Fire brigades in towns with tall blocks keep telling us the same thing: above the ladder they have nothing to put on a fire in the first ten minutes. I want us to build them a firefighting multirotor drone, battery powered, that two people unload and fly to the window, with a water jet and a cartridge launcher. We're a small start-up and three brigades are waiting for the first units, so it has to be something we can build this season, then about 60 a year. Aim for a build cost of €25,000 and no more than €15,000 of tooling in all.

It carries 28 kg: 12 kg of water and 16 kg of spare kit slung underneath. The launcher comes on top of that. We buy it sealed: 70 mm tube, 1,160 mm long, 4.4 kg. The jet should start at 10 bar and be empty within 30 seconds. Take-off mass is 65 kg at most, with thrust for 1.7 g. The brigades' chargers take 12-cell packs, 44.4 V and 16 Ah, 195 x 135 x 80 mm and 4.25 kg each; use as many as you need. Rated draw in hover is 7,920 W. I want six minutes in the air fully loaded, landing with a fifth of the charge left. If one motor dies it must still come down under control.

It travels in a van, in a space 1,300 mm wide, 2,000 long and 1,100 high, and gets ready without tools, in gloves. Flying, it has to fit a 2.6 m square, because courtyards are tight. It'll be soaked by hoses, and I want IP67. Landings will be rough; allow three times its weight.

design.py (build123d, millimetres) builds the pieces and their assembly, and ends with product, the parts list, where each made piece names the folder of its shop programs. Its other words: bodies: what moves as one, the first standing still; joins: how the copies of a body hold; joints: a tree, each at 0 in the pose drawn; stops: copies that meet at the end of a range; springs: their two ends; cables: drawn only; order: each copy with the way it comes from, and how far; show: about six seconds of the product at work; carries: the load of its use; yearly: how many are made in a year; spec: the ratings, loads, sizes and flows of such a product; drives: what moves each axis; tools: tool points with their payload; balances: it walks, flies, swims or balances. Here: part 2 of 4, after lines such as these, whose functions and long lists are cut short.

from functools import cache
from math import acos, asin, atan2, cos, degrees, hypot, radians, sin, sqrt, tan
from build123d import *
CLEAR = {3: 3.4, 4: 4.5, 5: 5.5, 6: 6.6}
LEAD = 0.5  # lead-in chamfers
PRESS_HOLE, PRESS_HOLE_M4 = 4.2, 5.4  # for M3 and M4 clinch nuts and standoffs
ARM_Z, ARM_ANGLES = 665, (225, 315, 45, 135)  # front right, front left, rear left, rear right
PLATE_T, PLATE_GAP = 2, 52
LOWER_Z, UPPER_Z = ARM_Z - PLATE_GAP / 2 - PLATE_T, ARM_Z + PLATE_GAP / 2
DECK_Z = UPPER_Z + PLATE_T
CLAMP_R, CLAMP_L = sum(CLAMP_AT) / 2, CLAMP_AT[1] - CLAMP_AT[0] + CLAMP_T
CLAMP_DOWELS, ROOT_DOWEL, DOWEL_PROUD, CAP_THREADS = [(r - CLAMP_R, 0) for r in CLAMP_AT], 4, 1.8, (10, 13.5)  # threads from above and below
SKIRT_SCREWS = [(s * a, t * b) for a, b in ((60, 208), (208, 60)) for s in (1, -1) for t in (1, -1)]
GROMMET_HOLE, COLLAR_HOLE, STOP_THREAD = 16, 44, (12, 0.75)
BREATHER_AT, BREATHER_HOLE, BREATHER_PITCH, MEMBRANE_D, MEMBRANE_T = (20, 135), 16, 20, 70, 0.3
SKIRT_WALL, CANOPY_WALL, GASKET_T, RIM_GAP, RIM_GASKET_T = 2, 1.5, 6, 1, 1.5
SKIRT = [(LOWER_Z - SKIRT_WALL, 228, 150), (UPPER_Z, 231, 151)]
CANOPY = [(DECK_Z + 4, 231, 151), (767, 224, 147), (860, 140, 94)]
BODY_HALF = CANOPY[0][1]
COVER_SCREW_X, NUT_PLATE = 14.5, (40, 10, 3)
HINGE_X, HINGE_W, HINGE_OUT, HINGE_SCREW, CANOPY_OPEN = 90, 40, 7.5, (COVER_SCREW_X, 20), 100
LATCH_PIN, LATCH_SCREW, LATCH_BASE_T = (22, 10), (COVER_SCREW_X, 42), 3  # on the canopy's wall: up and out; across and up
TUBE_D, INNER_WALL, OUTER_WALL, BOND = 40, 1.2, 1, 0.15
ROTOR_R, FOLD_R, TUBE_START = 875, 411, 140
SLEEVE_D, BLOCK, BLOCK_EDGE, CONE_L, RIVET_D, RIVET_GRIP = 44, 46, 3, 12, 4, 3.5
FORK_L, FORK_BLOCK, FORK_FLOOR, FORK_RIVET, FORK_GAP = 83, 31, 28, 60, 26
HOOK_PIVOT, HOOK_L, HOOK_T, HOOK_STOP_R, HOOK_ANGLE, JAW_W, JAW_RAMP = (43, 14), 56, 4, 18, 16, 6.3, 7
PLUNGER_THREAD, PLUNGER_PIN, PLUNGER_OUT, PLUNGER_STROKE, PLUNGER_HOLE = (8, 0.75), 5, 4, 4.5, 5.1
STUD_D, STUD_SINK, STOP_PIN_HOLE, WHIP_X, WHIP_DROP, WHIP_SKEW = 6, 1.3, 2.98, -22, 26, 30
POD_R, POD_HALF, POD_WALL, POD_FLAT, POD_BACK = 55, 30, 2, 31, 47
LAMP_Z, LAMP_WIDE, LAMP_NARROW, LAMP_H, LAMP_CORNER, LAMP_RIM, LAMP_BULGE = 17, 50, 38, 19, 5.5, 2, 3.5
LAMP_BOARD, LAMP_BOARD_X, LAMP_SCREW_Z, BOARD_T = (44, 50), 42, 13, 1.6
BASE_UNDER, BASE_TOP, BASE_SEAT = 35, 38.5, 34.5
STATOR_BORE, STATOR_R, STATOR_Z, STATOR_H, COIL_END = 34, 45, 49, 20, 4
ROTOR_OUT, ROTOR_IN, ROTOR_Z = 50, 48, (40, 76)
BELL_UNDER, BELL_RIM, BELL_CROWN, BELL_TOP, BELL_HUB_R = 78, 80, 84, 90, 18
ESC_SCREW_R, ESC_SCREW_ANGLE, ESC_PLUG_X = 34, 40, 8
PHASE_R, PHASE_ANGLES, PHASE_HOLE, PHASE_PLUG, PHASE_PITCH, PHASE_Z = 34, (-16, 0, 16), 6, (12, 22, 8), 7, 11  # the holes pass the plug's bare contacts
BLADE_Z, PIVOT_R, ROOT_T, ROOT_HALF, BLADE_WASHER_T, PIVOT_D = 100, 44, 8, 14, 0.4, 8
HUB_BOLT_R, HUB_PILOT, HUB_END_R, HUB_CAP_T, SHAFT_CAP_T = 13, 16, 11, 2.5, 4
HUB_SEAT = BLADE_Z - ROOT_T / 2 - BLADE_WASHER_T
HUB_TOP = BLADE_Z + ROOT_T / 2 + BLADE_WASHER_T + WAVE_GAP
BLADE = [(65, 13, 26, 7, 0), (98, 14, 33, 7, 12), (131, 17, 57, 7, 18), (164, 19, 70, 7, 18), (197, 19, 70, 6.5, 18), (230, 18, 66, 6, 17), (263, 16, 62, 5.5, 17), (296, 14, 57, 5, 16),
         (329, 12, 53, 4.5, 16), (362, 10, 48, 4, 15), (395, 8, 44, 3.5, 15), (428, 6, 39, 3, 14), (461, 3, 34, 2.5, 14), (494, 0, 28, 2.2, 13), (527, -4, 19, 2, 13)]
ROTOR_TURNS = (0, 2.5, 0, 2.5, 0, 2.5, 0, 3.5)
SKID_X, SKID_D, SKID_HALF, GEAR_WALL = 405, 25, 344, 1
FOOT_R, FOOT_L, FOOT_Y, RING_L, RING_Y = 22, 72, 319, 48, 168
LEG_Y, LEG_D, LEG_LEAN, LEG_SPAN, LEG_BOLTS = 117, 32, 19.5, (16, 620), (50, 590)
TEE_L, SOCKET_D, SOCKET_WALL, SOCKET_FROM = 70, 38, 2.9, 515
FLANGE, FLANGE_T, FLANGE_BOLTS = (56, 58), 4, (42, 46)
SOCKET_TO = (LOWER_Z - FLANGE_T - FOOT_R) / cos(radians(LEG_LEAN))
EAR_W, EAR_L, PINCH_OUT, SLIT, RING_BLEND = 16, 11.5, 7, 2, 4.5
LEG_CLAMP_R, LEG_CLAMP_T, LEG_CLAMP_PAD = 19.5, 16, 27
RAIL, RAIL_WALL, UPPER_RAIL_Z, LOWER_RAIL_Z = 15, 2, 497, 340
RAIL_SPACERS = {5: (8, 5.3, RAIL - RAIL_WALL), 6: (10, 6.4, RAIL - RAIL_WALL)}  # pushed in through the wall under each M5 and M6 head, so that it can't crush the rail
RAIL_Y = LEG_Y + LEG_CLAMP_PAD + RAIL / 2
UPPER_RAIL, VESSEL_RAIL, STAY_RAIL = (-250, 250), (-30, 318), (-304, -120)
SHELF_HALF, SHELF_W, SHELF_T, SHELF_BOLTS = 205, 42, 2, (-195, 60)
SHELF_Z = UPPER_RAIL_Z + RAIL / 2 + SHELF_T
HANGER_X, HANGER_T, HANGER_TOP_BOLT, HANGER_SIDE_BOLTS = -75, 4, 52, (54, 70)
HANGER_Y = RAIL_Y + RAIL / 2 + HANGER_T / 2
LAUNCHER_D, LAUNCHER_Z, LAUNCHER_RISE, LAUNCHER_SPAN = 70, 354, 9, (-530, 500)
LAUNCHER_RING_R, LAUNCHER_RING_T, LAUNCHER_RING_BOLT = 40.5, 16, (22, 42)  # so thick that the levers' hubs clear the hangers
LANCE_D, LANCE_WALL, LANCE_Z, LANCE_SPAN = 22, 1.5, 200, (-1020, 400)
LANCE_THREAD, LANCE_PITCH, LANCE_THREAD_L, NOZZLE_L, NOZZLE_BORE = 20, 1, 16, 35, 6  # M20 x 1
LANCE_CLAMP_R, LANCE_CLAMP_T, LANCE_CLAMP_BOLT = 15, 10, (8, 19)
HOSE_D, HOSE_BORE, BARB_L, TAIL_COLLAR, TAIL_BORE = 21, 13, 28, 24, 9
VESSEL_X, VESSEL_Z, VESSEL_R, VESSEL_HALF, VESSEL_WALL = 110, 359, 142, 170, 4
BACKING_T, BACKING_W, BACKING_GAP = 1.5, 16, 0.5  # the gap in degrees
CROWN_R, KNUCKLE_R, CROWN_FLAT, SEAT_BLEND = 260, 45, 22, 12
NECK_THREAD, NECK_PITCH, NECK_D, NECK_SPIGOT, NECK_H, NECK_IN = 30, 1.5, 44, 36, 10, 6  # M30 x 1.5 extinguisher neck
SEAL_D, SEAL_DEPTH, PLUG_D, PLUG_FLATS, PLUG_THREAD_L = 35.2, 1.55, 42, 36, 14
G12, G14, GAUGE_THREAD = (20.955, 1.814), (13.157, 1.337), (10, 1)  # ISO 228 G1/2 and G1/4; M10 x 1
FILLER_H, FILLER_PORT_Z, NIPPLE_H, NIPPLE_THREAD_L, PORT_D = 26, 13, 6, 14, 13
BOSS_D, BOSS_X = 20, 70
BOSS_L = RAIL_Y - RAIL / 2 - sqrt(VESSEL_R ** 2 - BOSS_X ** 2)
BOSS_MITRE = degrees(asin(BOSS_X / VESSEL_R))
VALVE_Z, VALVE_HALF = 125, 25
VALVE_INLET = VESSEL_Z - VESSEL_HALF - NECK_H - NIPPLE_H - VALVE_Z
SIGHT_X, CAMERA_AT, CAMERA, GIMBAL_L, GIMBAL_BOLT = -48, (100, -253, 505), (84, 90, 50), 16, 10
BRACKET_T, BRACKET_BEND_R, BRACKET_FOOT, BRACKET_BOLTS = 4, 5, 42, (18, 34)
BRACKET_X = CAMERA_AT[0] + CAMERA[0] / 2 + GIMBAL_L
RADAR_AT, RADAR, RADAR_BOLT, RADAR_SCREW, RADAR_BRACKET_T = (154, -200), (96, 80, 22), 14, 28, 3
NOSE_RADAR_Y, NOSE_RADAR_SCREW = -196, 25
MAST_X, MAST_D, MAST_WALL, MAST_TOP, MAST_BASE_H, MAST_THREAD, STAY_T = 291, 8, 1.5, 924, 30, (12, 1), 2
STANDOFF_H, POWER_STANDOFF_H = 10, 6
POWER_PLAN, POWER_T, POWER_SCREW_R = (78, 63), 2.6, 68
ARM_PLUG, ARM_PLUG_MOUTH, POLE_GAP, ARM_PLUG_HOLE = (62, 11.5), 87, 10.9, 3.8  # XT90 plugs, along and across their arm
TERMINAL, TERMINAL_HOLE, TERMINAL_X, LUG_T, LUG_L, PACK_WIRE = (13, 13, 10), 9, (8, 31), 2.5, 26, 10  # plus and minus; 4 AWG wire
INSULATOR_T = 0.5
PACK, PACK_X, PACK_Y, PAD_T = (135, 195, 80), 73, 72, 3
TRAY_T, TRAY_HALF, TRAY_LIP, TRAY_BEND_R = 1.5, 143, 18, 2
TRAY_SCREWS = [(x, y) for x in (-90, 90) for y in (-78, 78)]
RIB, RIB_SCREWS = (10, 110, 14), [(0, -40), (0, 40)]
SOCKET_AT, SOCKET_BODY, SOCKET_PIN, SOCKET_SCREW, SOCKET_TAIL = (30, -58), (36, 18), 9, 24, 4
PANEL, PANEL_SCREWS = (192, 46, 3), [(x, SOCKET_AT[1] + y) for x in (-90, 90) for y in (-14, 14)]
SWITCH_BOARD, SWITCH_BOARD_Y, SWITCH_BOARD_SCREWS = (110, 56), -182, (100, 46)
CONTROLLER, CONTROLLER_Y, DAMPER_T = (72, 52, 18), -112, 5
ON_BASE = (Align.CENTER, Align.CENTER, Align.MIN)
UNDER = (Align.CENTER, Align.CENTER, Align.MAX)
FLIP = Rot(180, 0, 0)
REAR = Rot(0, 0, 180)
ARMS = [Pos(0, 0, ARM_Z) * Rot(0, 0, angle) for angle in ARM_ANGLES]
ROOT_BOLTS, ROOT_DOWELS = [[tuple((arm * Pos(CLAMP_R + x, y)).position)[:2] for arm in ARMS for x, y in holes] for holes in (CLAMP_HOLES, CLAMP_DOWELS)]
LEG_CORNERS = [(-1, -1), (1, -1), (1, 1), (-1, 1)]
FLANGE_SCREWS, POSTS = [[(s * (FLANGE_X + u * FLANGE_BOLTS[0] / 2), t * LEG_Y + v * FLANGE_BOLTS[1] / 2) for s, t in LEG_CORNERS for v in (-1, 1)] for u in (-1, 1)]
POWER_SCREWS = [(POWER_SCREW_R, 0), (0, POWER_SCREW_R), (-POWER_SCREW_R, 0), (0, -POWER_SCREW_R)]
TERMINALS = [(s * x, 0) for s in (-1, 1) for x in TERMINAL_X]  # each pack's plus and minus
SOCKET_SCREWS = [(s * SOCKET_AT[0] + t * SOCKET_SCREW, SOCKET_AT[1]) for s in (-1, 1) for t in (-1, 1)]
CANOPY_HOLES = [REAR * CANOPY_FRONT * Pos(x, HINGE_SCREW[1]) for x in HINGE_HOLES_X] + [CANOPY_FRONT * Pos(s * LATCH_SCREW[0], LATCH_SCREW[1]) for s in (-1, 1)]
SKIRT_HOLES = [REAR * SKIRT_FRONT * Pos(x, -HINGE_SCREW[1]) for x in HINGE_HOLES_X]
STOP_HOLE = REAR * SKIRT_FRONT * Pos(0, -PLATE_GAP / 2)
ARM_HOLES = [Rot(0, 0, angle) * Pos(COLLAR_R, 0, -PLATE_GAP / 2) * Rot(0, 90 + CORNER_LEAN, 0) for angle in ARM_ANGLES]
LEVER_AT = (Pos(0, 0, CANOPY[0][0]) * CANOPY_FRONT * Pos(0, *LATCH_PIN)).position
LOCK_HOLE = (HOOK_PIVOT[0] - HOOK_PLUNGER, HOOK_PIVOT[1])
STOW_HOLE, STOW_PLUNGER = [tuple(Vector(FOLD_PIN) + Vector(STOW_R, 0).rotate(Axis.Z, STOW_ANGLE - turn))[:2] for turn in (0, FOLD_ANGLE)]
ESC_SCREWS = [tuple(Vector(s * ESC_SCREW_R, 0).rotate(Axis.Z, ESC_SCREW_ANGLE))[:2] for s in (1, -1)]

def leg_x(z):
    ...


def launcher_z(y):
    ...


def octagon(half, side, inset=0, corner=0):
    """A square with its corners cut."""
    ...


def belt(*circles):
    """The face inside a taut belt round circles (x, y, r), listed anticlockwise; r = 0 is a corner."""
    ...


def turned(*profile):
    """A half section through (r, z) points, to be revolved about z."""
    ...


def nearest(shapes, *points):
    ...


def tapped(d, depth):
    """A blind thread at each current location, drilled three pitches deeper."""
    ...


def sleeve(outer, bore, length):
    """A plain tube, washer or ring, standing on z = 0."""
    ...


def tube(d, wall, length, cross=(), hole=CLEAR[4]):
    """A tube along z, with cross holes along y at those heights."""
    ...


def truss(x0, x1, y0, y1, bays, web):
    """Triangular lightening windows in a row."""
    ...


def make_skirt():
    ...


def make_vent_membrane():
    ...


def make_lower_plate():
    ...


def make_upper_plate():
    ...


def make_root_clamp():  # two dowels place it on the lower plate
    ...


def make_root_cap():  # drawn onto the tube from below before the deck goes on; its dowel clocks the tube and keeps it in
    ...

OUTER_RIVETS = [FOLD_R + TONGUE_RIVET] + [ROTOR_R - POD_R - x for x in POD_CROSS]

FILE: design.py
def make_magnet_ring():
    with BuildPart() as p:
        add(sleeve(2 * ROTOR_OUT, 2 * ROTOR_IN, ROTOR_Z[1] - ROTOR_Z[0]))
        with BuildSketch(Plane.XY.offset(STATOR_Z - ROTOR_Z[0])):
            with PolarLocations(STATOR_R + 2, 42):
                Rectangle(3, 5.5)
        extrude(amount=STATOR_H)
    return p.part


def make_speed_controller():
    """Hangs under the motor base, with three sockets for the phases, away from the arm"""
    with BuildPart() as p:
        with BuildSketch():
            RectangleRounded(44, 74, 7)
        extrude(amount=-14)
        with BuildSketch():
            SlotCenterToCenter(2 * ESC_SCREW_R, 10, rotation=ESC_SCREW_ANGLE)
            with Locations(*ESC_SCREWS):
                Circle(CLEAR[3] / 2, mode=Mode.SUBTRACT)
        extrude(amount=-4)
        Box(2 * ESC_PLUG_X, 28, BASE_UNDER - 1, align=UNDER)
        with BuildSketch(Plane.YZ.offset(ESC_PLUG_X)):
            with Locations((0, PHASE_Z - BASE_UNDER)), GridLocations(PHASE_PITCH, 0, 3, 1):
                Circle(1.75)
        extrude(amount=-8, mode=Mode.SUBTRACT)
    return p.part


def make_phase_plug():  # its housing snaps over the three contacts under the motor base
    with BuildPart() as p:
        Box(*PHASE_PLUG, align=(Align.MIN, Align.CENTER, Align.CENTER))
        chamfer(p.edges().filter_by(Axis.X).group_by(Axis.Y)[0], 2)
        with BuildSketch(Plane.YZ):
            with GridLocations(PHASE_PITCH, 0, 3, 1):
                Circle(1.76)
        extrude(amount=-7)
    return p.part


# ---------------------------------------------------------------- propellers
def hub_outline():
    return belt((-PIVOT_R, 0, HUB_END_R), (0, 0, BELL_HUB_R), (PIVOT_R, 0, HUB_END_R), (0, 0, BELL_HUB_R))


def hub_windows():
    with BuildSketch() as windows:
        with PolarLocations(20.5, 2):
            RectangleRounded(14, 22, 4.5)
    return windows.sketch


def make_hub():
    with BuildPart() as p:
        extrude(hub_outline(), amount=HUB_TOP - BELL_TOP)
        with Locations(*[(s * PIVOT_R, 0, HUB_SEAT - BELL_TOP) for s in (1, -1)]):  # the steps' walls stop the folded blades
            Box(2 * ROOT_HALF, 50, 20, align=ON_BASE, mode=Mode.SUBTRACT)
            Hole(3)
        Hole(HUB_PILOT / 2)
        with PolarLocations(HUB_BOLT_R, 4, 45):
            Hole(CLEAR[4] / 2)
        extrude(hub_windows(), amount=HUB_TOP - BELL_TOP, mode=Mode.SUBTRACT)
    return p.part


def make_hub_cap():
    with BuildPart() as p:
        extrude(hub_outline(), amount=HUB_CAP_T)
        with PolarLocations(PIVOT_R, 2):
            Hole(PIVOT_D / 2 + 0.025)
        with PolarLocations(HUB_BOLT_R, 4, 45):
            Hole(CLEAR[4] / 2)
    return p.part


def aerofoil(radius, lead, chord, thick, angle):
    """A blade section; the blade runs along +x and its leading edge faces +y."""
    shape = [(0, 0), (0.25, 0.47), (0.75, 0.32), (1, 0)]
    camber = 0.006 * angle * chord
    ring = shape + [(u, -v) for u, v in shape[-2:0:-1]]
    spots = [Vector(0, (0.4 - u) * chord, v * thick + camber * (u * (1 - u) - 0.15)).rotate(Axis.X, angle) + Vector(radius - PIVOT_R, lead - 0.4 * chord, 0) for u, v in ring]
    return Face(Wire([Edge.make_spline(spots, periodic=True, parameters=list(range(len(spots) + 1)))]))


@cache
def make_blade_ccw():
    with BuildPart() as p:
        extrude(belt((0, 0, ROOT_HALF - 2), (9, -ROOT_HALF, 0), (24, -ROOT_HALF, 0), (24, ROOT_HALF, 0), (9, ROOT_HALF, 0)), amount=ROOT_T / 2, both=True)
        Hole(PIVOT_D / 2 + 0.05)
        loft([aerofoil(*row) for row in BLADE])
    return p.part


def make_blade_cw():
    with BuildPart() as p:
        mirror(make_blade_ccw(), Plane.XZ)
    return p.part


# ---------------------------------------------------------------- landing gear
def make_leg():
    return tube(LEG_D, GEAR_WALL, LEG_SPAN[1] - LEG_SPAN[0], [s - LEG_SPAN[0] for s in LEG_BOLTS])


def make_skid():
    return tube(SKID_D, GEAR_WALL, 2 * SKID_HALF)


def make_leg_socket():
    with BuildPart() as p:
        add(tube(SOCKET_D, SOCKET_WALL, SOCKET_TO - SOCKET_FROM + 20, [LEG_BOLTS[1] - SOCKET_FROM]))
        split(bisect_by=Plane(Pos(0, 0, SOCKET_TO - SOCKET_FROM) * Rot(0, LEG_LEAN, 0)), keep=Keep.BOTTOM)
    return p.part


def make_leg_flange():
    with BuildPart() as p:
        with BuildSketch():
            RectangleRounded(*FLANGE, 6)
            Circle(12, mode=Mode.SUBTRACT)
            with GridLocations(*FLANGE_BOLTS, 2, 2):
                Circle(CLEAR[4] / 2, mode=Mode.SUBTRACT)
        extrude(amount=FLANGE_T)
    return p.part


def make_tee():
    neck, bore = SOCKET_D / 2, LEG_D / 2 + 0.15
    with BuildPart() as p:
        Cylinder(SKID_D / 2 + 2.5, 46, rotation=(90, 0, 0))
        chamfer(p.edges().filter_by(GeomType.CIRCLE), 1)
        revolve(turned((0, 0), (14, 0), (neck, 14), (neck, TEE_L - 1), (neck - 1, TEE_L), (bore + LEAD, TEE_L), (bore, TEE_L - LEAD), (bore, LEG_SPAN[0]), (0, LEG_SPAN[0])))
        Cylinder(SKID_D / 2 + 0.15, 50, rotation=(90, 0, 0), mode=Mode.SUBTRACT)
        with Locations(Pos(0, 0, LEG_BOLTS[0]) * Rot(90, 0, 0)):
            Hole(CLEAR[4] / 2)
    return p.part


def barrel(length):
    """A foam rubber buffer's outside, with eight grip grooves."""
    half = length / 2
    with BuildPart() as p:
        with BuildSketch(Plane.XZ) as section:
            Polygon((0, -half), (15, -half), (FOOT_R - 0.5, 13 - half), (FOOT_R, 0), (FOOT_R - 0.5, half - 13), (15, half), (0, half), align=None)
            fillet([v for v in section.vertices() if abs(abs(v.Y) - half + 13) < 0.01], 14)
        revolve()
        with PolarLocations(FOOT_R + 0.5, 8, 22.5):
            Cylinder(2, length, mode=Mode.SUBTRACT)
    return p.part


def make_foot():
    with BuildPart() as p:
        add(barrel(FOOT_L))
        with Locations((0, 0, SKID_HALF - FOOT_Y)):
            Cylinder(SKID_D / 2, FOOT_L, align=UNDER, mode=Mode.SUBTRACT)
    return p.part


def make_skid_ring():
    with BuildPart() as p:
        add(barrel(RING_L))
        Hole(SKID_D / 2)
    return p.part


# ---------------------------------------------------------------- payload frame
def ring_plan(radius, *lobes):
    """A clamp's outline: the ring, its seat toward +y, and the pinch ears toward -y."""
    with BuildSketch() as plan:
        add(belt((0, 0, radius), *lobes))
        with Locations((0, -radius)):
            RectangleRounded(EAR_W, 2 * EAR_L, 1)
        fillet(nearest(plan.vertices(), *[(s * EAR_W / 2, -sqrt(radius ** 2 - EAR_W ** 2 / 4)) for s in (1, -1)]), RING_BLEND)
    return plan.sketch


def pinch_ring(plan, radius, thick):
    """The slit body, with an M4 pinch screw from +x."""
    with BuildPart() as p:
        extrude(plan, amount=thick / 2, both=True)
        Box(SLIT, 2 * radius, thick, align=(Align.CENTER, Align.MAX, Align.CENTER), mode=Mode.SUBTRACT)
        with Locations(Pos(0, -radius - PINCH_OUT) * Rot(0, 90, 0)):
            Cylinder(CLEAR[4] / 2, EAR_W, align=ON_BASE, mode=Mode.SUBTRACT)
            Cylinder(2, EAR_W, align=UNDER, mode=Mode.SUBTRACT)
    return p.part


def leg_clamp_plan():
    return ring_plan(LEG_CLAMP_R, (7, LEG_CLAMP_PAD - 1, 1), (-7, LEG_CLAMP_PAD - 1, 1))


def hung_ring_plan(radius, bolt):
    return ring_plan(radius, (bolt[0], bolt[1], 5), (-bolt[0], bolt[1], 5))


def make_leg_clamp():
    with BuildPart() as p:
        add(pinch_ring(leg_clamp_plan(), LEG_CLAMP_R, LEG_CLAMP_T))
        Hole(LEG_D / 2)
        Cylinder(2.5, LEG_CLAMP_PAD, rotation=(-90, 0, 0), align=ON_BASE, mode=Mode.SUBTRACT)
    return p.part


def make_launcher_ring():
    with BuildPart() as p:
        add(pinch_ring(hung_ring_plan(LAUNCHER_RING_R, LAUNCHER_RING_BOLT), LAUNCHER_RING_R, LAUNCHER_RING_T))
        Cylinder(LAUNCHER_D / 2, 50, rotation=(LAUNCHER_RISE, 0, 0), mode=Mode.SUBTRACT)
        with Locations(*[(s * LAUNCHER_RING_BOLT[0], LAUNCHER_RING_BOLT[1]) for s in (1, -1)]):
            Hole(2)
    return p.part


def make_lance_clamp():
    with BuildPart() as p:
        add(pinch_ring(hung_ring_plan(LANCE_CLAMP_R, LANCE_CLAMP_BOLT), LANCE_CLAMP_R, LANCE_CLAMP_T))
        Hole(LANCE_D / 2)
        with Locations(*[(s * LANCE_CLAMP_BOLT[0], LANCE_CLAMP_BOLT[1]) for s in (1, -1)]):
            Hole(2)
    return p.part


# Each rail: its level, then its upright holes as (x, screw)
UPPER_RAIL_HOLES = ([(s * leg_x(UPPER_RAIL_Z), 5) for s in (-1, 1)] + [(HANGER_X + s * HANGER_TOP_BOLT, 4) for s in (-1, 1)],
                    [(x, 4) for x in SHELF_BOLTS] + [(BRACKET_X + x, 4) for x in BRACKET_BOLTS] + [(SIGHT_X, 5)])
VESSEL_RAIL_HOLES = ([(leg_x(LOWER_RAIL_Z), 5)] + [(HANGER_X + x, 4) for x in HANGER_SIDE_BOLTS] + [(VESSEL_X + s * BOSS_X, 6) for s in (-1, 1)],
                     [(RADAR_AT[0] + s * RADAR_BOLT, 4) for s in (-1, 1)])
STAY_RAIL_HOLES = ([(-leg_x(LOWER_RAIL_Z), 5)] + [(HANGER_X - x, 4) for x in HANGER_SIDE_BOLTS], [])


def rail(span, level, upright):
    """The screws' heads lie toward -y and -z."""
    with BuildPart() as p:
        with BuildSketch(Plane.YZ.offset(span[0])):
            Rectangle(RAIL, RAIL)
            Rectangle(RAIL - 2 * RAIL_WALL, RAIL - 2 * RAIL_WALL, mode=Mode.SUBTRACT)
        extrude(amount=span[1] - span[0])
        for holes, turn in ((level, 90), (upright, 180)):
            for x, screw in holes:
                with Locations(Pos(x, 0, 0) * Rot(turn, 0, 0)):
                    Hole(CLEAR[screw] / 2)
                    if screw in RAIL_SPACERS:
                        Cylinder(RAIL_SPACERS[screw][0] / 2 + 0.1, RAIL, align=ON_BASE, mode=Mode.SUBTRACT)
    return p.part


def make_rail_plug():
    with BuildPart() as p:
        Box(RAIL, RAIL, 3, align=ON_BASE)
        chamfer(p.edges().group_by(Axis.Z)[-1], 1)
        Box(RAIL - 2 * RAIL_WALL + 0.04, RAIL - 2 * RAIL_WALL + 0.04, 6, align=UNDER)  # ribbed
    return p.part


def make_upper_rail():
    return rail(UPPER_RAIL, *UPPER_RAIL_HOLES)


def make_vessel_rail():
    return rail(VESSEL_RAIL, *VESSEL_RAIL_HOLES)


def make_stay_rail():
    return rail(STAY_RAIL, *STAY_RAIL_HOLES)


def make_shelf():
    """y = 0 lies over the rail's middle, and the shelf reaches out toward -y."""
    with BuildPart() as p:
        with BuildSketch():
            with Locations((0, (RAIL - SHELF_W) / 2)):
                RectangleRounded(2 * SHELF_HALF, SHELF_W, 4)
            add(truss(-SHELF_HALF + 3, SIGHT_X + 20, RAIL / 2 - SHELF_W + 4, -RAIL / 2, 7, 3), mode=Mode.SUBTRACT)
            for x, screw in UPPER_RAIL_HOLES[1]:
                with Locations((x, 0)):
                    Circle(CLEAR[screw] / 2, mode=Mode.SUBTRACT)
        extrude(amount=SHELF_T / 2, both=True)
    return p.part


LAUNCHER_RING_Y = HANGER_Y + (HANGER_T + LAUNCHER_RING_T) / 2
HANGER_BOLTS = [(s * HANGER_TOP_BOLT, UPPER_RAIL_Z) for s in (-1, 1)] + [(s * x, LOWER_RAIL_Z) for s in (-1, 1) for x in HANGER_SIDE_BOLTS]


def hanger(side):
    """A lattice plate that carries launcher and lance; the origin is on the lance, and y is up."""
    top, middle = UPPER_RAIL_Z - LANCE_Z, LOWER_RAIL_Z - LANCE_Z
    bore, ring = (launcher_z(side * y) - LANCE_Z for y in (HANGER_Y, LAUNCHER_RING_Y))
    with BuildPart() as p:
        with BuildSketch():
            add(belt((-HANGER_SIDE_BOLTS[1], middle, 8), (0, bore, 55), (HANGER_SIDE_BOLTS[1], middle, 8), (0, bore, 46)))
            add(belt((0, 0, 17), (*LANCE_CLAMP_BOLT, 7), (-LANCE_CLAMP_BOLT[0], LANCE_CLAMP_BOLT[1], 7)))
            if side < 0:
                add(belt((-HANGER_TOP_BOLT, top, 7), (0, bore, 46), (HANGER_TOP_BOLT, top, 7)))
                for end in ((0, 10), (-HANGER_SIDE_BOLTS[1], middle)):  # cranked strut to the lance
                    add(belt((*end, 8), (-85, 75, 9)))
                add(truss(-46, 46, bore + 48, top - 12, 3, 4), mode=Mode.SUBTRACT)
            else:
                add(belt((-HANGER_TOP_BOLT, top, 7), (0, top - 14, 12), (HANGER_TOP_BOLT, top, 7)))
                add(belt((0, 0, 17), (0, top - 10, 13)))
            with Locations((0, bore)):
                Circle(LAUNCHER_D / 2 + 2, mode=Mode.SUBTRACT)
            Circle(LANCE_D / 2 + 1, mode=Mode.SUBTRACT)
            clamp_screws = [spot for s in (-1, 1) for spot in ((s * LAUNCHER_RING_BOLT[0], ring - LAUNCHER_RING_BOLT[1]), (s * LANCE_CLAMP_BOLT[0], LANCE_CLAMP_BOLT[1]))]
            with Locations(*clamp_screws, *[(x, z - LANCE_Z) for x, z in HANGER_BOLTS]):
                Circle(CLEAR[4] / 2, mode=Mode.SUBTRACT)
        extrude(amount=HANGER_T / 2, both=True)
    return p.part


def make_front_hanger():
    return hanger(-1)


def make_rear_hanger():
    return hanger(1)


GIMBAL_AT = (CAMERA_AT[1] + RAIL_Y, CAMERA_AT[2] - SHELF_Z)  # from the bracket's origin, in y and z
BRACKET_SPAN = (RAIL / 2 - SHELF_W, RAIL / 2)


def bracket_cheek():
    """The upright of the camera bracket, in y and z."""
    start = BRACKET_BEND_R + BRACKET_T
    with BuildSketch() as cheek:
        Polygon((BRACKET_SPAN[0], start), (BRACKET_SPAN[1], start), (BRACKET_SPAN[1], start + 13), (BRACKET_SPAN[0], start + 24), align=None)
        add(belt((*GIMBAL_AT, 17), (BRACKET_SPAN[0] + 2, start + 15, 12)))
        with Locations(*[(GIMBAL_AT[0] + s * GIMBAL_BOLT, GIMBAL_AT[1]) for s in (-1, 1)]):
            Circle(CLEAR[3] / 2, mode=Mode.SUBTRACT)
    return cheek.sketch


def make_camera_bracket():
    bend = BRACKET_BEND_R + BRACKET_T
    with BuildPart() as p:
        with BuildSketch(Plane.XZ.offset(-BRACKET_SPAN[1])):
            with Locations((bend, bend)):
                Circle(bend)
                Circle(BRACKET_BEND_R, mode=Mode.SUBTRACT)
            Rectangle(bend, bend, align=Align.MIN, mode=Mode.INTERSECT)
            with Locations((bend, 0)):
                Rectangle(BRACKET_FOOT - bend, BRACKET_T, align=Align.MIN)
        extrude(amount=SHELF_W)
        extrude(Plane.YZ * bracket_cheek(), amount=BRACKET_T, dir=(1, 0, 0))
        with Locations(*[(x, 0) for x in BRACKET_BOLTS]):
            Hole(CLEAR[4] / 2)
    return p.part


def make_radar_bracket():
    reach = RADAR_AT[1] + RAIL_Y
    with BuildPart() as p:
        with BuildSketch():
            add(belt((-RADAR_SCREW, reach, 7), (RADAR_SCREW, reach, 7), (RADAR_BOLT, 0, 7), (-RADAR_BOLT, 0, 7)))
            for d, x, y in ((CLEAR[4], RADAR_BOLT, 0), (CLEAR[3], RADAR_SCREW, reach)):
                with Locations((x, y), (-x, y)):
                    Circle(d / 2, mode=Mode.SUBTRACT)
            with Locations((0, reach / 2)):
                Circle(14, mode=Mode.SUBTRACT)
        extrude(amount=RADAR_BRACKET_T)
    return p.part


# ---------------------------------------------------------------- vessel, valve and lance
NECK_HOLE = NECK_SPIGOT + 0.4


def head_line(inset):
    """The torispherical head and its skirt, from the neck to the girth seam."""
    seat, crown = degrees(asin(CROWN_FLAT / (CROWN_R - SEAT_BLEND))), degrees(asin((VESSEL_R - KNUCKLE_R) / (CROWN_R - KNUCKLE_R)))
    with BuildLine() as line:
        flat = Line((NECK_HOLE / 2, VESSEL_HALF - inset), (CROWN_FLAT, VESSEL_HALF - inset))
        blend = JernArc(flat @ 1, flat % 1, SEAT_BLEND - inset, -seat)
        dome = JernArc(blend @ 1, blend % 1, CROWN_R - inset, seat - crown)
        knuckle = JernArc(dome @ 1, dome % 1, KNUCKLE_R - inset, crown - 90)
        Line(knuckle @ 1, (VESSEL_R - inset, 0))
    return line.wire()


def make_vessel_half():
    outside, inside = head_line(0), head_line(VESSEL_WALL)
    section = Face(Wire([*outside.edges(), *inside.edges(), *(Edge.make_line(outside @ end, inside @ end) for end in (0, 1))]))
    with BuildPart() as p:
        revolve(Plane.XZ * section)
    return p.part


BACKING_R = VESSEL_R - VESSEL_WALL - BACKING_T


def make_backing_ring():  # sprung in behind the girth seam, it centres the halves and backs the weld's root
    with BuildPart() as p:
        with BuildSketch(Plane.XZ):
            with Locations((BACKING_R + BACKING_T / 2, 0)):
                Rectangle(BACKING_T, BACKING_W)
        revolve(revolution_arc=360 - BACKING_GAP)
    return p.part


def make_vessel_neck():
    with BuildPart() as p:
        revolve(turned((NECK_THREAD / 2, -NECK_IN), (NECK_SPIGOT / 2 - LEAD, -NECK_IN), (NECK_SPIGOT / 2, LEAD - NECK_IN), (NECK_SPIGOT / 2, 0), (NECK_D / 2, 0), (NECK_D / 2, NECK_H),
                       (SEAL_D / 2, NECK_H), (SEAL_D / 2, NECK_H - SEAL_DEPTH), (NECK_THREAD / 2, NECK_H - SEAL_DEPTH)))
    return p.part


def make_vessel_boss():
    """The face on the rail is z = 0; the mitre lies on the vessel."""
    with BuildPart() as p:
        Cylinder(BOSS_D / 2, 2 * BOSS_L, align=UNDER)
        split(bisect_by=Plane(Pos(0, 0, -BOSS_L) * Rot(0, BOSS_MITRE, 0)), keep=Keep.TOP)
        tapped(6, 12)
    return p.part


def stub(d, pitch, length):
    """(r, z) of a male thread below z = 0, from its chamfered tip to its relief."""
    root = d / 2 - 0.75 * pitch
    return [(root, -length), (d / 2, 0.75 * pitch - length), (d / 2, -3), (root, -3), (root, 0)]


def make_filler_head():
    with BuildPart() as p:
        revolve(turned((0, -PLUG_THREAD_L), *stub(NECK_THREAD, NECK_PITCH, PLUG_THREAD_L), (PLUG_D / 2, 0), (PLUG_D / 2, FILLER_H - 1), (PLUG_D / 2 - 1, FILLER_H), (0, FILLER_H)))
        Box(2 * PLUG_D, PLUG_FLATS, 100, mode=Mode.INTERSECT)
        with Locations((0, 0, FILLER_PORT_Z + 7)):
            Cylinder(PORT_D / 2, 50, align=UNDER, mode=Mode.SUBTRACT)
        for (d, _), turn in ((G14, 90), (GAUGE_THREAD, -90)):
            with Locations(Pos(0, 0, FILLER_PORT_Z) * Rot(turn, 0, 0)):
                Cylinder(d / 2, PLUG_D, align=ON_BASE, mode=Mode.SUBTRACT)
    return p.part


def make_outlet_nipple():
    valve_end = [(r, NIPPLE_H - z) for r, z in stub(*G12, NIPPLE_THREAD_L)][::-1]
    with BuildPart() as p:
        revolve(turned((0, -PLUG_THREAD_L), *stub(NECK_THREAD, NECK_PITCH, PLUG_THREAD_L), (PLUG_D / 2, 0), (PLUG_D / 2, NIPPLE_H), *valve_end, (0, NIPPLE_H + NIPPLE_THREAD_L)))
        Box(2 * PLUG_D, PLUG_FLATS, 100, mode=Mode.INTERSECT)
        Hole(PORT_D / 2)
    return p.part


def make_valve_case():
    """Angle ball valve about its ball: inlet on top, hose tail toward +y, gear motor toward -x."""
    with BuildPart() as p:
        for x, z, size in ((-14, 0, (60, 2 * VALVE_HALF, 44)), (-73, -8, (52, 2 * VALVE_HALF, 58))):
            with Locations((x, 0, z)):
                Box(*size)
        chamfer(p.edges(), 2)
        with BuildSketch(Plane.YZ.offset(-86)):  # seam of the gear motor's cover
            with Locations((0, -8)):
                Rectangle(80, 80)
                RectangleRounded(2 * VALVE_HALF - 2, 56, 3, mode=Mode.SUBTRACT)
        extrude(amount=1, mode=Mode.SUBTRACT)
        with Locations((-45, 0, -10)):
            Box(50, 36, 44)
        Cylinder(14, VALVE_INLET, align=ON_BASE)
        Cylinder(HOSE_BORE / 2, VALVE_HALF + BARB_L, rotation=(-90, 0, 0), align=ON_BASE)
        Sphere(12.05, mode=Mode.SUBTRACT)
        Cylinder(5, VALVE_INLET, align=ON_BASE, mode=Mode.SUBTRACT)
        Cylinder(5, VALVE_HALF + BARB_L, rotation=(-90, 0, 0), align=ON_BASE, mode=Mode.SUBTRACT)
        Cylinder(4.03, 40.1, rotation=(0, -90, 0), align=ON_BASE, mode=Mode.SUBTRACT)
        with Locations((0, 0, VALVE_INLET)):
            Cylinder(G12[0] / 2, NIPPLE_THREAD_L + 1, align=UNDER, mode=Mode.SUBTRACT)
    return p.part


def make_valve_ball():
    with BuildPart() as p:
        Sphere(12)
        Cylinder(4, 40, rotation=(0, -90, 0), align=ON_BASE)
        Sphere(5.5, mode=Mode.SUBTRACT)
        for turn in (0, 90):
            Cylinder(5, 15, rotation=(turn, 0, 0), align=ON_BASE, mode=Mode.SUBTRACT)
    return p.part


LANCE_L, LANCE_TAP = LANCE_SPAN[1] - LANCE_SPAN[0], LANCE_THREAD_L + 2


def make_lance():
    with BuildPart() as p:
        add(tube(LANCE_D, LANCE_WALL, LANCE_L))
        with Locations((0, 0, 0), (0, 0, LANCE_L)):
            Cylinder(LANCE_THREAD / 2, 2 * LANCE_TAP, mode=Mode.SUBTRACT)
    return p.part


NOZZLE_PROFILE = [(LANCE_D / 2, 0), (LANCE_D / 2, NOZZLE_L - 8), (LANCE_D / 2 - 2, NOZZLE_L)]
TAIL_PROFILE = [(13, 0), (13, TAIL_COLLAR - 1), (12, TAIL_COLLAR), (HOSE_BORE / 2, TAIL_COLLAR),
                *[spot for z in (8, 15, 22) for spot in ((HOSE_BORE / 2, TAIL_COLLAR + z - 1), (HOSE_BORE / 2 + 0.4, TAIL_COLLAR + z), (HOSE_BORE / 2, TAIL_COLLAR + z + 4))],
                (HOSE_BORE / 2 - 0.5, TAIL_COLLAR + BARB_L)]
NOZZLE_FLATS, TAIL_FLATS, FLATS_SPAN, END_BORE = 19, 22, (6, 18), 16


def lance_end(profile, bore, flats):
    inside = [(0, FLATS_SPAN[1] + END_BORE / 2 / tan(radians(70))), (END_BORE / 2, FLATS_SPAN[1]), (END_BORE / 2, -LANCE_THREAD_L)]  # a cone leads into the narrow bore
    with BuildPart() as p:
        revolve(turned(*inside, *stub(LANCE_THREAD, LANCE_PITCH, LANCE_THREAD_L), *profile, (0, profile[-1][1])))
        Hole(bore / 2)
        with Locations(*[(0, s * (flats / 2 + 5), FLATS_SPAN[0]) for s in (1, -1)]):
            Box(30, 10, FLATS_SPAN[1] - FLATS_SPAN[0], align=ON_BASE, mode=Mode.SUBTRACT)
    return p.part


def make_nozzle():
    return lance_end(NOZZLE_PROFILE, NOZZLE_BORE, NOZZLE_FLATS)


def make_hose_tail():
    return lance_end(TAIL_PROFILE, TAIL_BORE, TAIL_FLATS)


HOSE_ENDS = [Vector(VESSEL_X, VALVE_HALF, VALVE_Z), Vector(HANGER_X, LANCE_SPAN[1] + TAIL_COLLAR, LANCE_Z)]
HOSE_RUN = [(103, 170, 89), (24, 312, 61), (37, 468, 44), (21, 549, 71), (-15, 575, 126), (-55, 544, 180)]  # no bend is under 80 in radius


def make_hose():
    ends = [(end - HOSE_ENDS[0], end - HOSE_ENDS[0] + Vector(0, BARB_L + 2, 0)) for end in HOSE_ENDS]
    with BuildPart() as p:
        with BuildLine():
            Line(*ends[0])
            Spline(ends[0][1], *[Vector(spot) - HOSE_ENDS[0] for spot in HOSE_RUN], ends[1][1], tangents=[(0, 1, 0), (0, -1, 0)], tangent_scalars=(1, 1))
            Line(*ends[1][::-1])
        with BuildSketch(Plane.XZ):
            Circle(HOSE_D / 2)
            Circle(HOSE_BORE / 2, mode=Mode.SUBTRACT)
        sweep()
    return p.part


# ---------------------------------------------------------------- deck
def make_power_board():
    with BuildPart() as p:
        extrude(octagon(*POWER_PLAN, corner=5), amount=POWER_T)
        with Locations(*POWER_SCREWS):
            Hole(1.6)
        with Locations(*[Rot(0, 0, a) * Pos(ARM_PLUG[0], s * ARM_PLUG[1] + t * POLE_GAP / 2) for a in ARM_ANGLES for s, t in LEG_CORNERS]):
            Hole(ARM_PLUG_HOLE / 2)
        with Locations(*TERMINALS):
            Hole(TERMINAL_HOLE / 2)
    return p.part


def make_insulator():  # covers the lower plate under the power board
    with BuildPart() as p:
        extrude(octagon(*POWER_PLAN, inset=-4, corner=5), amount=INSULATOR_T)
        with Locations(*POWER_SCREWS):
            Hole(CLEAR[4] / 2)
    return p.part


def make_switch_board():
    with BuildPart() as p:
        with BuildSketch():
            RectangleRounded(*SWITCH_BOARD, 3)
            with GridLocations(*SWITCH_BOARD_SCREWS, 2, 2):
                Circle(1.6, mode=Mode.SUBTRACT)
        extrude(amount=BOARD_T)
    return p.part


def tray_openings(screw):
    with BuildSketch() as openings:
        with GridLocations(2 * PACK_X - 10, 80, 2, 2):
            RectangleRounded(92, 60, 8)
        with Locations(*TRAY_SCREWS):
            Circle(screw / 2)
    return openings.sketch


def make_battery_tray():
    with BuildPart() as p:
        with BuildSketch(Plane.XZ):
            with Locations((0, TRAY_LIP)):
                RectangleRounded(2 * TRAY_HALF, 2 * TRAY_LIP, TRAY_BEND_R + TRAY_T)
                RectangleRounded(2 * (TRAY_HALF - TRAY_T), 2 * (TRAY_LIP - TRAY_T), TRAY_BEND_R, mode=Mode.SUBTRACT)
            Rectangle(3 * TRAY_HALF, 2 * TRAY_LIP, mode=Mode.INTERSECT)
        extrude(amount=PACK[1] / 2, both=True)
        extrude(tray_openings(CLEAR[3]), amount=TRAY_T, mode=Mode.SUBTRACT)
        with Locations(*RIB_SCREWS):
            Hole(CLEAR[3] / 2)
    return p.part


def make_battery_rib():  # keeps each pack against its lip of the tray
    with BuildPart() as p:
        Box(*RIB, align=ON_BASE)
        chamfer(p.edges().group_by(Axis.Z)[-1], 2)
        with Locations(*RIB_SCREWS):
            Cylinder(1.15, 10, align=ON_BASE, mode=Mode.SUBTRACT)
    return p.part


def make_battery_pad():
    with BuildPart() as p:
        with BuildSketch():
            RectangleRounded(2 * TRAY_HALF - 10, PACK[1] - 2, 4)
            add(tray_openings(9), mode=Mode.SUBTRACT)
            Rectangle(RIB[0] + 1, RIB[1] + 1, mode=Mode.SUBTRACT)
        extrude(amount=PAD_T)
    return p.part


def make_damping_pad():
    with BuildPart() as p:
        with BuildSketch():
            RectangleRounded(*CONTROLLER[:2], 4)
            RectangleRounded(CONTROLLER[0] - 24, CONTROLLER[1] - 24, 4, mode=Mode.SUBTRACT)
        extrude(amount=DAMPER_T)
    return p.part


STAY_Z, STAY_SCREWS, MAST_BORE = SKIRT[0][0] - STAY_T, SKIRT_SCREWS[4:6], MAST_D + 0.1
MAST_FOOT = STAY_Z - 3
MAST_BASE_PROFILE = [(5.25, -10), (6, -9.25), (6, -1.8), (5.25, -1.8), (5.25, 0), (18, 0), (18, 3), (7, 8), (7, MAST_BASE_H - LEAD), (7 - LEAD, MAST_BASE_H)]


def make_mast_base():  # M12 x 1 stud
    with BuildPart() as p:
        revolve(turned((0, -10), *MAST_BASE_PROFILE, (0, MAST_BASE_H)))
        Hole(MAST_BORE / 2)
    return p.part

def make_mast_stay():  # holds the mast's foot to the hull's floor, which lifts its first mode to 37 Hz, above the rotors' hover speeds
    with BuildPart() as p:
        with BuildSketch() as plan:
            for screw in STAY_SCREWS:
                add(belt((*screw, 6), (MAST_X, 0, 9)))
            fillet(nearest(plan.vertices(), (MAST_X - 15, 0)), 4)
            for d, spots in ((CLEAR[3], STAY_SCREWS), (MAST_BORE, [(MAST_X, 0)])):
                with Locations(*spots):
                    Circle(d / 2, mode=Mode.SUBTRACT)
        extrude(amount=STAY_T)
    return p.part


def make_mast():
    return tube(MAST_D, MAST_WALL, MAST_TOP - MAST_FOOT)


# ---------------------------------------------------------------- bought units
def round_unit(*profile):
    with BuildPart() as p:
        revolve(turned(*profile))
    return p.part


def case(size, screws=(), fan=False):
    """A cased module standing on z = 0, with M3 holes in its underside."""
    with BuildPart() as p:
        with BuildSketch():
            RectangleRounded(*size[:2], 4)
        extrude(amount=size[2])
        chamfer(p.edges().group_by(Axis.Z)[-1], 1.5)
        for x in screws:
            with Locations((x, 0)):
                Cylinder(1.5, 8, align=ON_BASE, mode=Mode.SUBTRACT)
        if fan:
            with BuildSketch(Plane.XY.offset(size[2])):
                Circle(19)
                Circle(8, mode=Mode.SUBTRACT)
                with PolarLocations(13, 7):
                    Rectangle(16, 2, rotation=25, mode=Mode.SUBTRACT)
            extrude(amount=-7, mode=Mode.SUBTRACT)
    return p.part


def make_battery_socket():
    with BuildPart() as p:
        with BuildSketch(Plane.XY.offset(-SOCKET_TAIL)):
            RectangleRounded(*SOCKET_BODY, 3)
        extrude(amount=SOCKET_TAIL + 12)
        with BuildSketch():
            RectangleRounded(2 * SOCKET_SCREW + 8, SOCKET_BODY[1] + 4, 3)
            with GridLocations(2 * SOCKET_SCREW, 0, 2, 1):
                Circle(CLEAR[3] / 2, mode=Mode.SUBTRACT)
        extrude(amount=3)
        with Locations(*[(s * SOCKET_PIN, 0, 12) for s in (-1, 1)]):
            Cylinder(6, 13, align=UNDER, mode=Mode.SUBTRACT)
    return p.part


def make_battery_plug():
    with BuildPart() as p:
        with BuildSketch():
            RectangleRounded(*SOCKET_BODY, 3)
        extrude(amount=26)
        with GridLocations(2 * SOCKET_PIN, 0, 2, 1):
            Cylinder(6.01, 12, align=UNDER)
    return p.part


def make_terminal():
    with BuildPart() as p:
        Box(*TERMINAL, align=ON_BASE)
        Cylinder(TERMINAL_HOLE / 2 - 0.05, POWER_T, align=UNDER)
        with Locations((0, 0, TERMINAL[2])):
            Cylinder(3, TERMINAL[2] - 1, align=UNDER, mode=Mode.SUBTRACT)
    return p.part


def make_lug():
    """About its screw, with the barrel toward +x."""
    with BuildPart() as p:
        extrude(belt((0, 0, 6.5), (14, -3, 0), (14, 3, 0)), amount=LUG_T)
        with BuildSketch(Plane.YZ.offset(LUG_L)):
            with Locations((0, PACK_WIRE / 2)):
                Circle(PACK_WIRE / 2 - 0.5)
        extrude(amount=-15)
        Hole(3.2)
    return p.part


def make_plunger_body():
    """Its collar bears on z = 0; the spring inside is left off"""
    bore, thread_r = PLUNGER_PIN / 2 + 0.02, PLUNGER_THREAD[0] / 2
    return round_unit((bore, 0.2 - HOOK_T), (thread_r, 0.2 - HOOK_T), (thread_r, 0), (5.5, 0), (5.5, 2), (4.2, 2), (4.2, 7), (bore, 7), (bore, PLUNGER_STROKE + 1), (3.1, PLUNGER_STROKE + 1), (3.1, 0), (bore, 0))


def make_plunger_pin():
    r, tip = PLUNGER_PIN / 2, -HOOK_T - PLUNGER_OUT
    return round_unit((0, tip), (r - LEAD, tip), (r, tip + LEAD), (r, 0), (3, 0), (3, 1), (r, 1), (r, 7), (4.4, 7), (4.4, 3), (5.5, 3), (5.5, 6), (6.5, 7.5), (6.5, 9), (5.5, 10), (0, 10))


def make_strap():
    high = TRAY_T + PAD_T + PACK[2]
    with BuildPart() as p:
        with BuildSketch(Plane.YZ):
            with Locations((0, high / 2)):
                RectangleRounded(PACK[1] + 3, high + 3, 1.5)
                Rectangle(PACK[1], high, mode=Mode.SUBTRACT)
        extrude(amount=12.5, both=True)
    return p.part


def make_camera():
    """About its tilt axis, looking along -y, with the gimbal motor's rotor and shaft toward +x."""
    wide, long, high = CAMERA
    with BuildPart() as p:
        Box(*CAMERA)
        chamfer(p.edges().filter_by(Axis.Y), 6)
        chamfer(p.faces().sort_by(Axis.Y)[0].edges(), 2)
        for x, d in ((-17, 32), (24, 15)):  # zoom lens, rangefinder
            with Locations(Pos(x, -long / 2, 1) * Rot(90, 0, 0)):
                Cylinder(d / 2, 9, align=UNDER, mode=Mode.SUBTRACT)
        with Locations(Pos(wide / 2, 0, 0) * Rot(0, 90, 0)):
            Cylinder(17, 6, align=ON_BASE)
            Cylinder(4, GIMBAL_L - 1, align=ON_BASE)
    return p.part


def make_gimbal_motor():
    with BuildPart() as p:
        Cylinder(17, GIMBAL_L - 6.1, align=UNDER)
        Hole(4.02)
        with Locations((0, GIMBAL_BOLT), (0, -GIMBAL_BOLT)):
            Cylinder(1.5, 8, align=UNDER, mode=Mode.SUBTRACT)
    return p.part


def make_launcher():
    """The sealed extinguishing-cartridge unit, seen from outside; its mouth is toward +z."""
    back, front = LAUNCHER_SPAN
    r = LAUNCHER_D / 2
    with BuildPart() as p:
        revolve(turned((0, back - 78), (41, back - 78), (47, back - 72), (47, back - 52), (45, back - 50), (45, back - 42), (47, back - 40), (47, back - 20), (40, back - 12), (40, back),
                       (r, back + 4), (r, front), (0, front)))
        with Locations((0, 0, back - 46)):
            with PolarLocations(52, 8, 22.5):
                Cylinder(8, 70, mode=Mode.SUBTRACT)
    return p.part


def make_ring_lever():
    """A ratchet lever whose foot stands on z = 0; its handle, toward -y, lifts and turns free for the next stroke."""
    with BuildPart() as p:
        revolve(turned(*shank(4, 16), (3.5, 0), (3.5, 1), (6, 3), (6, 22), (0, 22)))
        extrude(Pos(0, 0, 12) * belt((0, 0, 5), (0, -40, 5)), amount=8)
    return p.part


def make_whip_base():
    """A rigid right angle about its corner, with the M6 stud toward -z and the whip toward +x; a 3 mm nut locks the stud."""
    with BuildPart() as p:
        revolve(turned((0, -WHIP_DROP - 8), (3, -WHIP_DROP - 8), (3, 3 - WHIP_DROP), (7, 3 - WHIP_DROP), (7, 8), (0, 8)))
        Cylinder(6, 14, rotation=(0, 90, 0), align=ON_BASE)
    return p.part


def make_whip():
    """Along +z from its base's corner; it lies inboard under the hull, away from the lower propeller."""
    return round_unit((0, 14), (7, 14), (6, 124), (3.5, 144), (3, 212), (0, 214))


def grommet(hole, bore, flange, wall=2):
    """In a wall that lies under z = 0."""
    return round_unit((bore / 2, 1.5), (flange / 2, 1.5), (flange / 2, 0), (hole / 2, 0), (hole / 2, -wall), (flange / 2, -wall), (flange / 2, -wall - 1.5), (bore / 2, -wall - 1.5))


def socket_screw(profile, key, top):
    with BuildPart() as p:
        revolve(turned(*profile))
        with BuildSketch(Plane.XY.offset(top)):
            RegularPolygon(key / 2, 6, major_radius=False)
        extrude(amount=-0.5 * key, mode=Mode.SUBTRACT)
    return p.part


def shank(d, length):
    return [(0, -length), (0.38 * d, -length), (d / 2, 0.12 * d - length), (d / 2, 0)]


@cache
def cap_screw(d, length):  # ISO 4762
    head, key = {3: (5.5, 2.5), 4: (7, 3), 5: (8.5, 4), 6: (10, 5)}[d]
    return socket_screw([*shank(d, length), (head / 2, 0), (head / 2, 0.9 * d), (0.45 * head, d), (0, d)], key, d)


@cache
def button_screw(d, length):  # ISO 7380
    return socket_screw([*shank(d, length), (0.95 * d, 0), (0.95 * d, 0.08 * d), (0.86 * d, 0.22 * d), (0.42 * d, 0.55 * d), (0, 0.55 * d)], d / 2 + 0.5, 0.55 * d)


def shoulder_screw(d, length, thread, thread_l, head, head_h):
    """The shoulder stands on z = 0."""
    return socket_screw([*shank(thread, thread_l), (d / 2 - 0.01, 0), (d / 2 - 0.01, length), (head / 2, length), (head / 2, length + head_h - LEAD),
                         (head / 2 - LEAD, length + head_h), (0, length + head_h)], d / 2, length + head_h)


@cache
def nut(d, flats, high, collar=0):
    with BuildPart() as p:
        with BuildSketch():
            RegularPolygon(flats / 2, 6, major_radius=False)
        extrude(amount=high)
        if collar:
            Cylinder(0.44 * flats, high + collar, align=ON_BASE)
        Hole(d / 2)
    return p.part


def lock_nut(d):  # ISO 10511
    return nut(d, *{3: (5.5, 2.4, 1.6), 4: (7, 3.2, 1.8), 6: (10, 5.2, 1.8)}[d])


def clinch_nut(d, hole, body, high):
    return round_unit((d / 2, -0.9), (hole / 2, -0.9), (hole / 2, 0), (body / 2, 0), (body / 2, high), (d / 2, high))


def dowel(d, length):  # ISO 2338
    return round_unit((0, 0), (d / 2 - 0.3, 0), (d / 2, 0.3), (d / 2, length - 0.3), (d / 2 - 0.3, length), (0, length))


def rivet(d, grip):
    head = [(d / 2, 0), (0.875 * d, 0), (0.75 * d, 0.3 * d), (0.45 * d, 0.52 * d), (0, 0.6 * d)]
    return round_unit(*[(r, -grip - z) for r, z in head[::-1]], *head)


def tapping_screw():  # ISO 7049, 2.9 x 9.5
    return round_unit((0, -9.5), (0.3, -9.5), (1.45, -7.2), (1.45, 0), (2.75, 0), (2.75, 1.4), (1.8, 2.4), (0, 2.4))


def o_ring(bore, cord):
    with BuildPart() as p:
        Torus((bore + cord) / 2, cord / 2)
    return p.part


# ---------------------------------------------------------------- places
def up(z):
    return Pos(0, 0, z)


def each(outer, *inner):
    """Every inner place within every outer one."""
    return [a * b for a in outer for b in inner]


def spots(points, z, turn=Location()):
    return [Pos(x, y, z) * turn for x, y in points]


def bolt_circle(radius, z):
    return [Rot(0, 0, 45 + 90 * k) * Pos(radius, 0, z) for k in range(4)]


def behind(places, grip):
    """The nuts of bolts through that grip."""
    return each(places, up(-grip) * FLIP)


def copies(piece, places):
    return [place * piece for place in places]


ALONG_X, TO_FRONT, TO_REAR = Rot(0, 90, 0), Rot(90, 0, 0), Rot(-90, 0, 0)
SIDES = (-1, 1)  # front, rear
FOLDS = each(ARMS, Pos(FOLD_R, 0))
PODS = each(ARMS, Pos(ROTOR_R, 0))
POD_SLEEVES = each(PODS, Pos(-POD_R, 0) * Rot(0, -90, 0))
LENSES = each(PODS, up(LAMP_Z), FLIP * up(LAMP_Z))
LAMP_BOARDS = each(PODS, Plane.YZ.offset(LAMP_BOARD_X).location)
MOTORS = each(PODS, Location(), FLIP)  # upper, lower
SENSES = [1, -1, -1, 1, 1, -1, -1, 1]  # 1 is anticlockwise from above
HUBS = [motor * Rot(0, 0, 90 - SENSES[k] * ROTOR_TURNS[k]) for k, motor in enumerate(MOTORS)]
PIVOTS = each(HUBS, Pos(PIVOT_R, 0), REAR * Pos(PIVOT_R, 0))
BLADES = [pivot * up(BLADE_Z) * (FLIP if k // 2 % 2 else Location()) for k, pivot in enumerate(PIVOTS)]
RIVETS = each(ARMS, *[Pos(r, s * SLEEVE_D / 2) * Rot(-90 * s, 0, 0) for r in [FOLD_R - FORK_RIVET, *OUTER_RIVETS] for s in (-1, 1)])
PLUNGERS = each(FOLDS, Pos(*LOCK_HOLE, BLOCK / 2 + HOOK_T), Pos(*STOW_PLUNGER, FORK_GAP / 2 + HOOK_T))  # flight lock, stow lock
LEGS = [Pos(s * SKID_X, t * LEG_Y, FOOT_R) * Rot(0, 0, 90 - 90 * s) * Rot(0, -LEG_LEAN, 0) for s, t in LEG_CORNERS]
LEG_CROSS_BOLTS = each(LEGS, *[Pos(0, -SOCKET_D / 2, s) * TO_FRONT for s in LEG_BOLTS])
SIGHT = Pos(SIGHT_X, -RAIL_Y, SHELF_Z + LEG_CLAMP_PAD) * TO_FRONT * REAR
LEG_CLAMPS = [leg * up((z - FOOT_R) / cos(radians(LEG_LEAN))) * Rot(0, 0, 90 - 90 * s * t) for leg, (s, t) in zip(LEGS, LEG_CORNERS) for z in (UPPER_RAIL_Z, LOWER_RAIL_Z)] + [SIGHT]
LAUNCHER = Pos(HANGER_X, 0, LAUNCHER_Z) * Rot(90 - LAUNCHER_RISE, 0, 0)
LAUNCHER_RINGS = [Pos(HANGER_X, t * LAUNCHER_RING_Y, launcher_z(t * LAUNCHER_RING_Y)) * TO_FRONT * REAR for t in SIDES]
LANCE_CLAMPS = [Pos(HANGER_X, t * (HANGER_Y + (HANGER_T + LANCE_CLAMP_T) / 2), LANCE_Z) * TO_FRONT for t in SIDES]
PINCH_SCREWS = [place * Pos(EAR_W / 2, -r - PINCH_OUT) * ALONG_X for places, r in ((LEG_CLAMPS, LEG_CLAMP_R), (LANCE_CLAMPS, LANCE_CLAMP_R)) for place in places]
RING_LEVERS = [place * Pos(EAR_W / 2, -LAUNCHER_RING_R - PINCH_OUT) * ALONG_X for place in LAUNCHER_RINGS]
RAILS = [Pos(0, t * RAIL_Y) * Rot(90 + 90 * t, 0, 0) for t in SIDES]
RAIL_FACE = RAIL_Y + RAIL / 2
RAIL_SCREWS = [Pos(s * leg_x(z), t * RAIL_FACE, z) * Rot(-90 * t, 0, 0) for t in SIDES for z in (UPPER_RAIL_Z, LOWER_RAIL_Z) for s in (-1, 1)] + [Pos(SIGHT_X, -RAIL_Y, UPPER_RAIL_Z - RAIL / 2) * FLIP]
HANGER_SCREWS = [Pos(HANGER_X + x, t * (RAIL_FACE + HANGER_T), z) * Rot(-90 * t, 0, 0) for t in SIDES for x, z in HANGER_BOLTS]
RING_SCREWS = [Pos(HANGER_X + s * x, t * RAIL_FACE, z) * Rot(90 * t, 0, 0) for t in SIDES for s in (-1, 1)
               for x, z in ((LAUNCHER_RING_BOLT[0], launcher_z(t * LAUNCHER_RING_Y) - LAUNCHER_RING_BOLT[1]), (LANCE_CLAMP_BOLT[0], LANCE_Z + LANCE_CLAMP_BOLT[1]))]
SHELF_SCREWS = spots([(x, t * RAIL_Y) for t in SIDES for x in SHELF_BOLTS] + [(BRACKET_X + BRACKET_BOLTS[1], RAIL_Y)], SHELF_Z)
BRACKET_SCREWS = spots([(BRACKET_X + x, -RAIL_Y) for x in BRACKET_BOLTS], SHELF_Z + BRACKET_T)
RADAR_Z = LOWER_RAIL_Z - RAIL / 2 - RADAR_BRACKET_T
RADAR_BOLTS = spots([(RADAR_AT[0] + s * RADAR_BOLT, -RAIL_Y) for s in (-1, 1)], RADAR_Z, FLIP)
RAIL_BOLTS = HANGER_SCREWS + SHELF_SCREWS + BRACKET_SCREWS + RADAR_BOLTS
RAIL_NUTS = behind(HANGER_SCREWS, RAIL + HANGER_T) + behind(SHELF_SCREWS, RAIL + SHELF_T) + behind(BRACKET_SCREWS, RAIL + SHELF_T + BRACKET_T) + behind(RADAR_BOLTS, RAIL + RADAR_BRACKET_T)
VESSEL_HALVES = each([Pos(VESSEL_X, 0, VESSEL_Z)], Location(), FLIP)
FILLER, NIPPLE = each(VESSEL_HALVES, up(VESSEL_HALF + NECK_H))
BOSSES = [Pos(VESSEL_X + s * BOSS_X, t * (RAIL_Y - RAIL / 2), LOWER_RAIL_Z) * Rot(-90 * t, 0, 0) * Rot(0, 0, 90 - 90 * s) for t in SIDES for s in (-1, 1)]
RAIL_ENDS = [Pos(x, t * RAIL_Y, z) * Rot(0, 90 * s, 0) for z, span in ((UPPER_RAIL_Z, UPPER_RAIL), (LOWER_RAIL_Z, VESSEL_RAIL), (LOWER_RAIL_Z, STAY_RAIL)) for t in SIDES for x, s in zip(span, (-1, 1))]
VALVE = Pos(VESSEL_X, 0, VALVE_Z)
GIMBAL = Pos(BRACKET_X, *CAMERA_AT[1:]) * ALONG_X
HINGES = [Pos(-s * HINGE_X, BODY_HALF + HINGE_OUT, DECK_Z) * REAR for s in (-1, 1)]
LEVER = Pos(LEVER_AT) * TO_FRONT
ON_SKIRT, ON_CANOPY = each([up(UPPER_Z)], *SKIRT_HOLES), each([up(CANOPY[0][0])], *CANOPY_HOLES)
COVER_SCREWS = each(ON_SKIRT + ON_CANOPY[:4], up(2)) + each(ON_CANOPY[4:], up(LATCH_BASE_T))
NUT_PLATES = each(behind(ON_SKIRT[::2], SKIRT_WALL) + behind(ON_CANOPY[::2], CANOPY_WALL), Pos(COVER_SCREW_X, 0))
STOP_BUTTON = up(UPPER_Z) * STOP_HOLE
WHIP = FOLDS[3] * Pos(WHIP_X, 0, -BLOCK / 2 - WHIP_DROP) * Rot(0, 0, 180 + WHIP_SKEW) * FLIP
TRAY_Z, POWER_Z = UPPER_Z + STANDOFF_H, LOWER_Z + POWER_STANDOFF_H
PACK_Z = TRAY_Z + TRAY_T + PAD_T
PACKS = [(s * PACK_X, PACK_Y) for s in (-1, 1)]
SOCKETS = [(s * SOCKET_AT[0], SOCKET_AT[1]) for s in (-1, 1)]
POWER_TOP = POWER_Z + POWER_T
POLES = [(s * (SOCKET_AT[0] + t * SOCKET_PIN), SOCKET_AT[1]) for s in (-1, 1) for t in (-1, 1)]
LUGS = [Pos(x, y, POWER_TOP + TERMINAL[2]) * Rot(0, 0, degrees(atan2(v - y, u - x))) for (x, y), (u, v) in zip(TERMINALS, POLES)]

if __name__ == "__main__":
    assembly = Compound(children=[
        up(LOWER_Z) * make_lower_plate(),  # Lower plate-1
        up(UPPER_Z) * make_upper_plate(),  # Upper plate-1
        up(UPPER_Z) * make_skirt(),  # Skirt-1
        Pos(*BREATHER_AT, LOWER_Z) * make_vent_membrane(),  # Vent membrane-1
        *copies(button_screw(3, 10), spots([at for at in SKIRT_SCREWS if at not in STAY_SCREWS] + [(s * NOSE_RADAR_SCREW, NOSE_RADAR_Y) for s in (-1, 1)], SKIRT[0][0], FLIP) + spots(STAY_SCREWS, STAY_Z, FLIP)),  # Skirt screw
        *copies(clinch_nut(3, PRESS_HOLE, 6.3, 1.5), spots(SKIRT_SCREWS, LOWER_Z + PLATE_T) + spots(PANEL_SCREWS, UPPER_Z, FLIP) + spots(SOCKET_SCREWS, DECK_Z, FLIP)),  # Clinch nut
        *copies(make_root_clamp(), each(ARMS, Pos(CLAMP_R, 0) * FLIP)),  # Root clamp
        *copies(dowel(ROOT_DOWEL, 6), spots(ROOT_DOWELS, LOWER_Z + PLATE_T - DOWEL_PROUD)),  # Clamp dowel
        *copies(make_root_cap(), each(ARMS, Pos(CLAMP_R, 0))),  # Root cap
        *copies(dowel(ROOT_DOWEL, 10), spots(ROOT_DOWELS[::2], UPPER_Z + DOWEL_PROUD, FLIP)),  # Tube dowel
        *copies(cap_screw(4, 40), spots(ROOT_BOLTS, LOWER_Z, FLIP)),  # Root bolt
        *copies(cap_screw(4, 10), spots(ROOT_BOLTS + POSTS, DECK_Z)),  # Deck screw
        *copies(grommet(COLLAR_HOLE, TUBE_D, 49), each([up(UPPER_Z)], *ARM_HOLES)),  # Arm collar
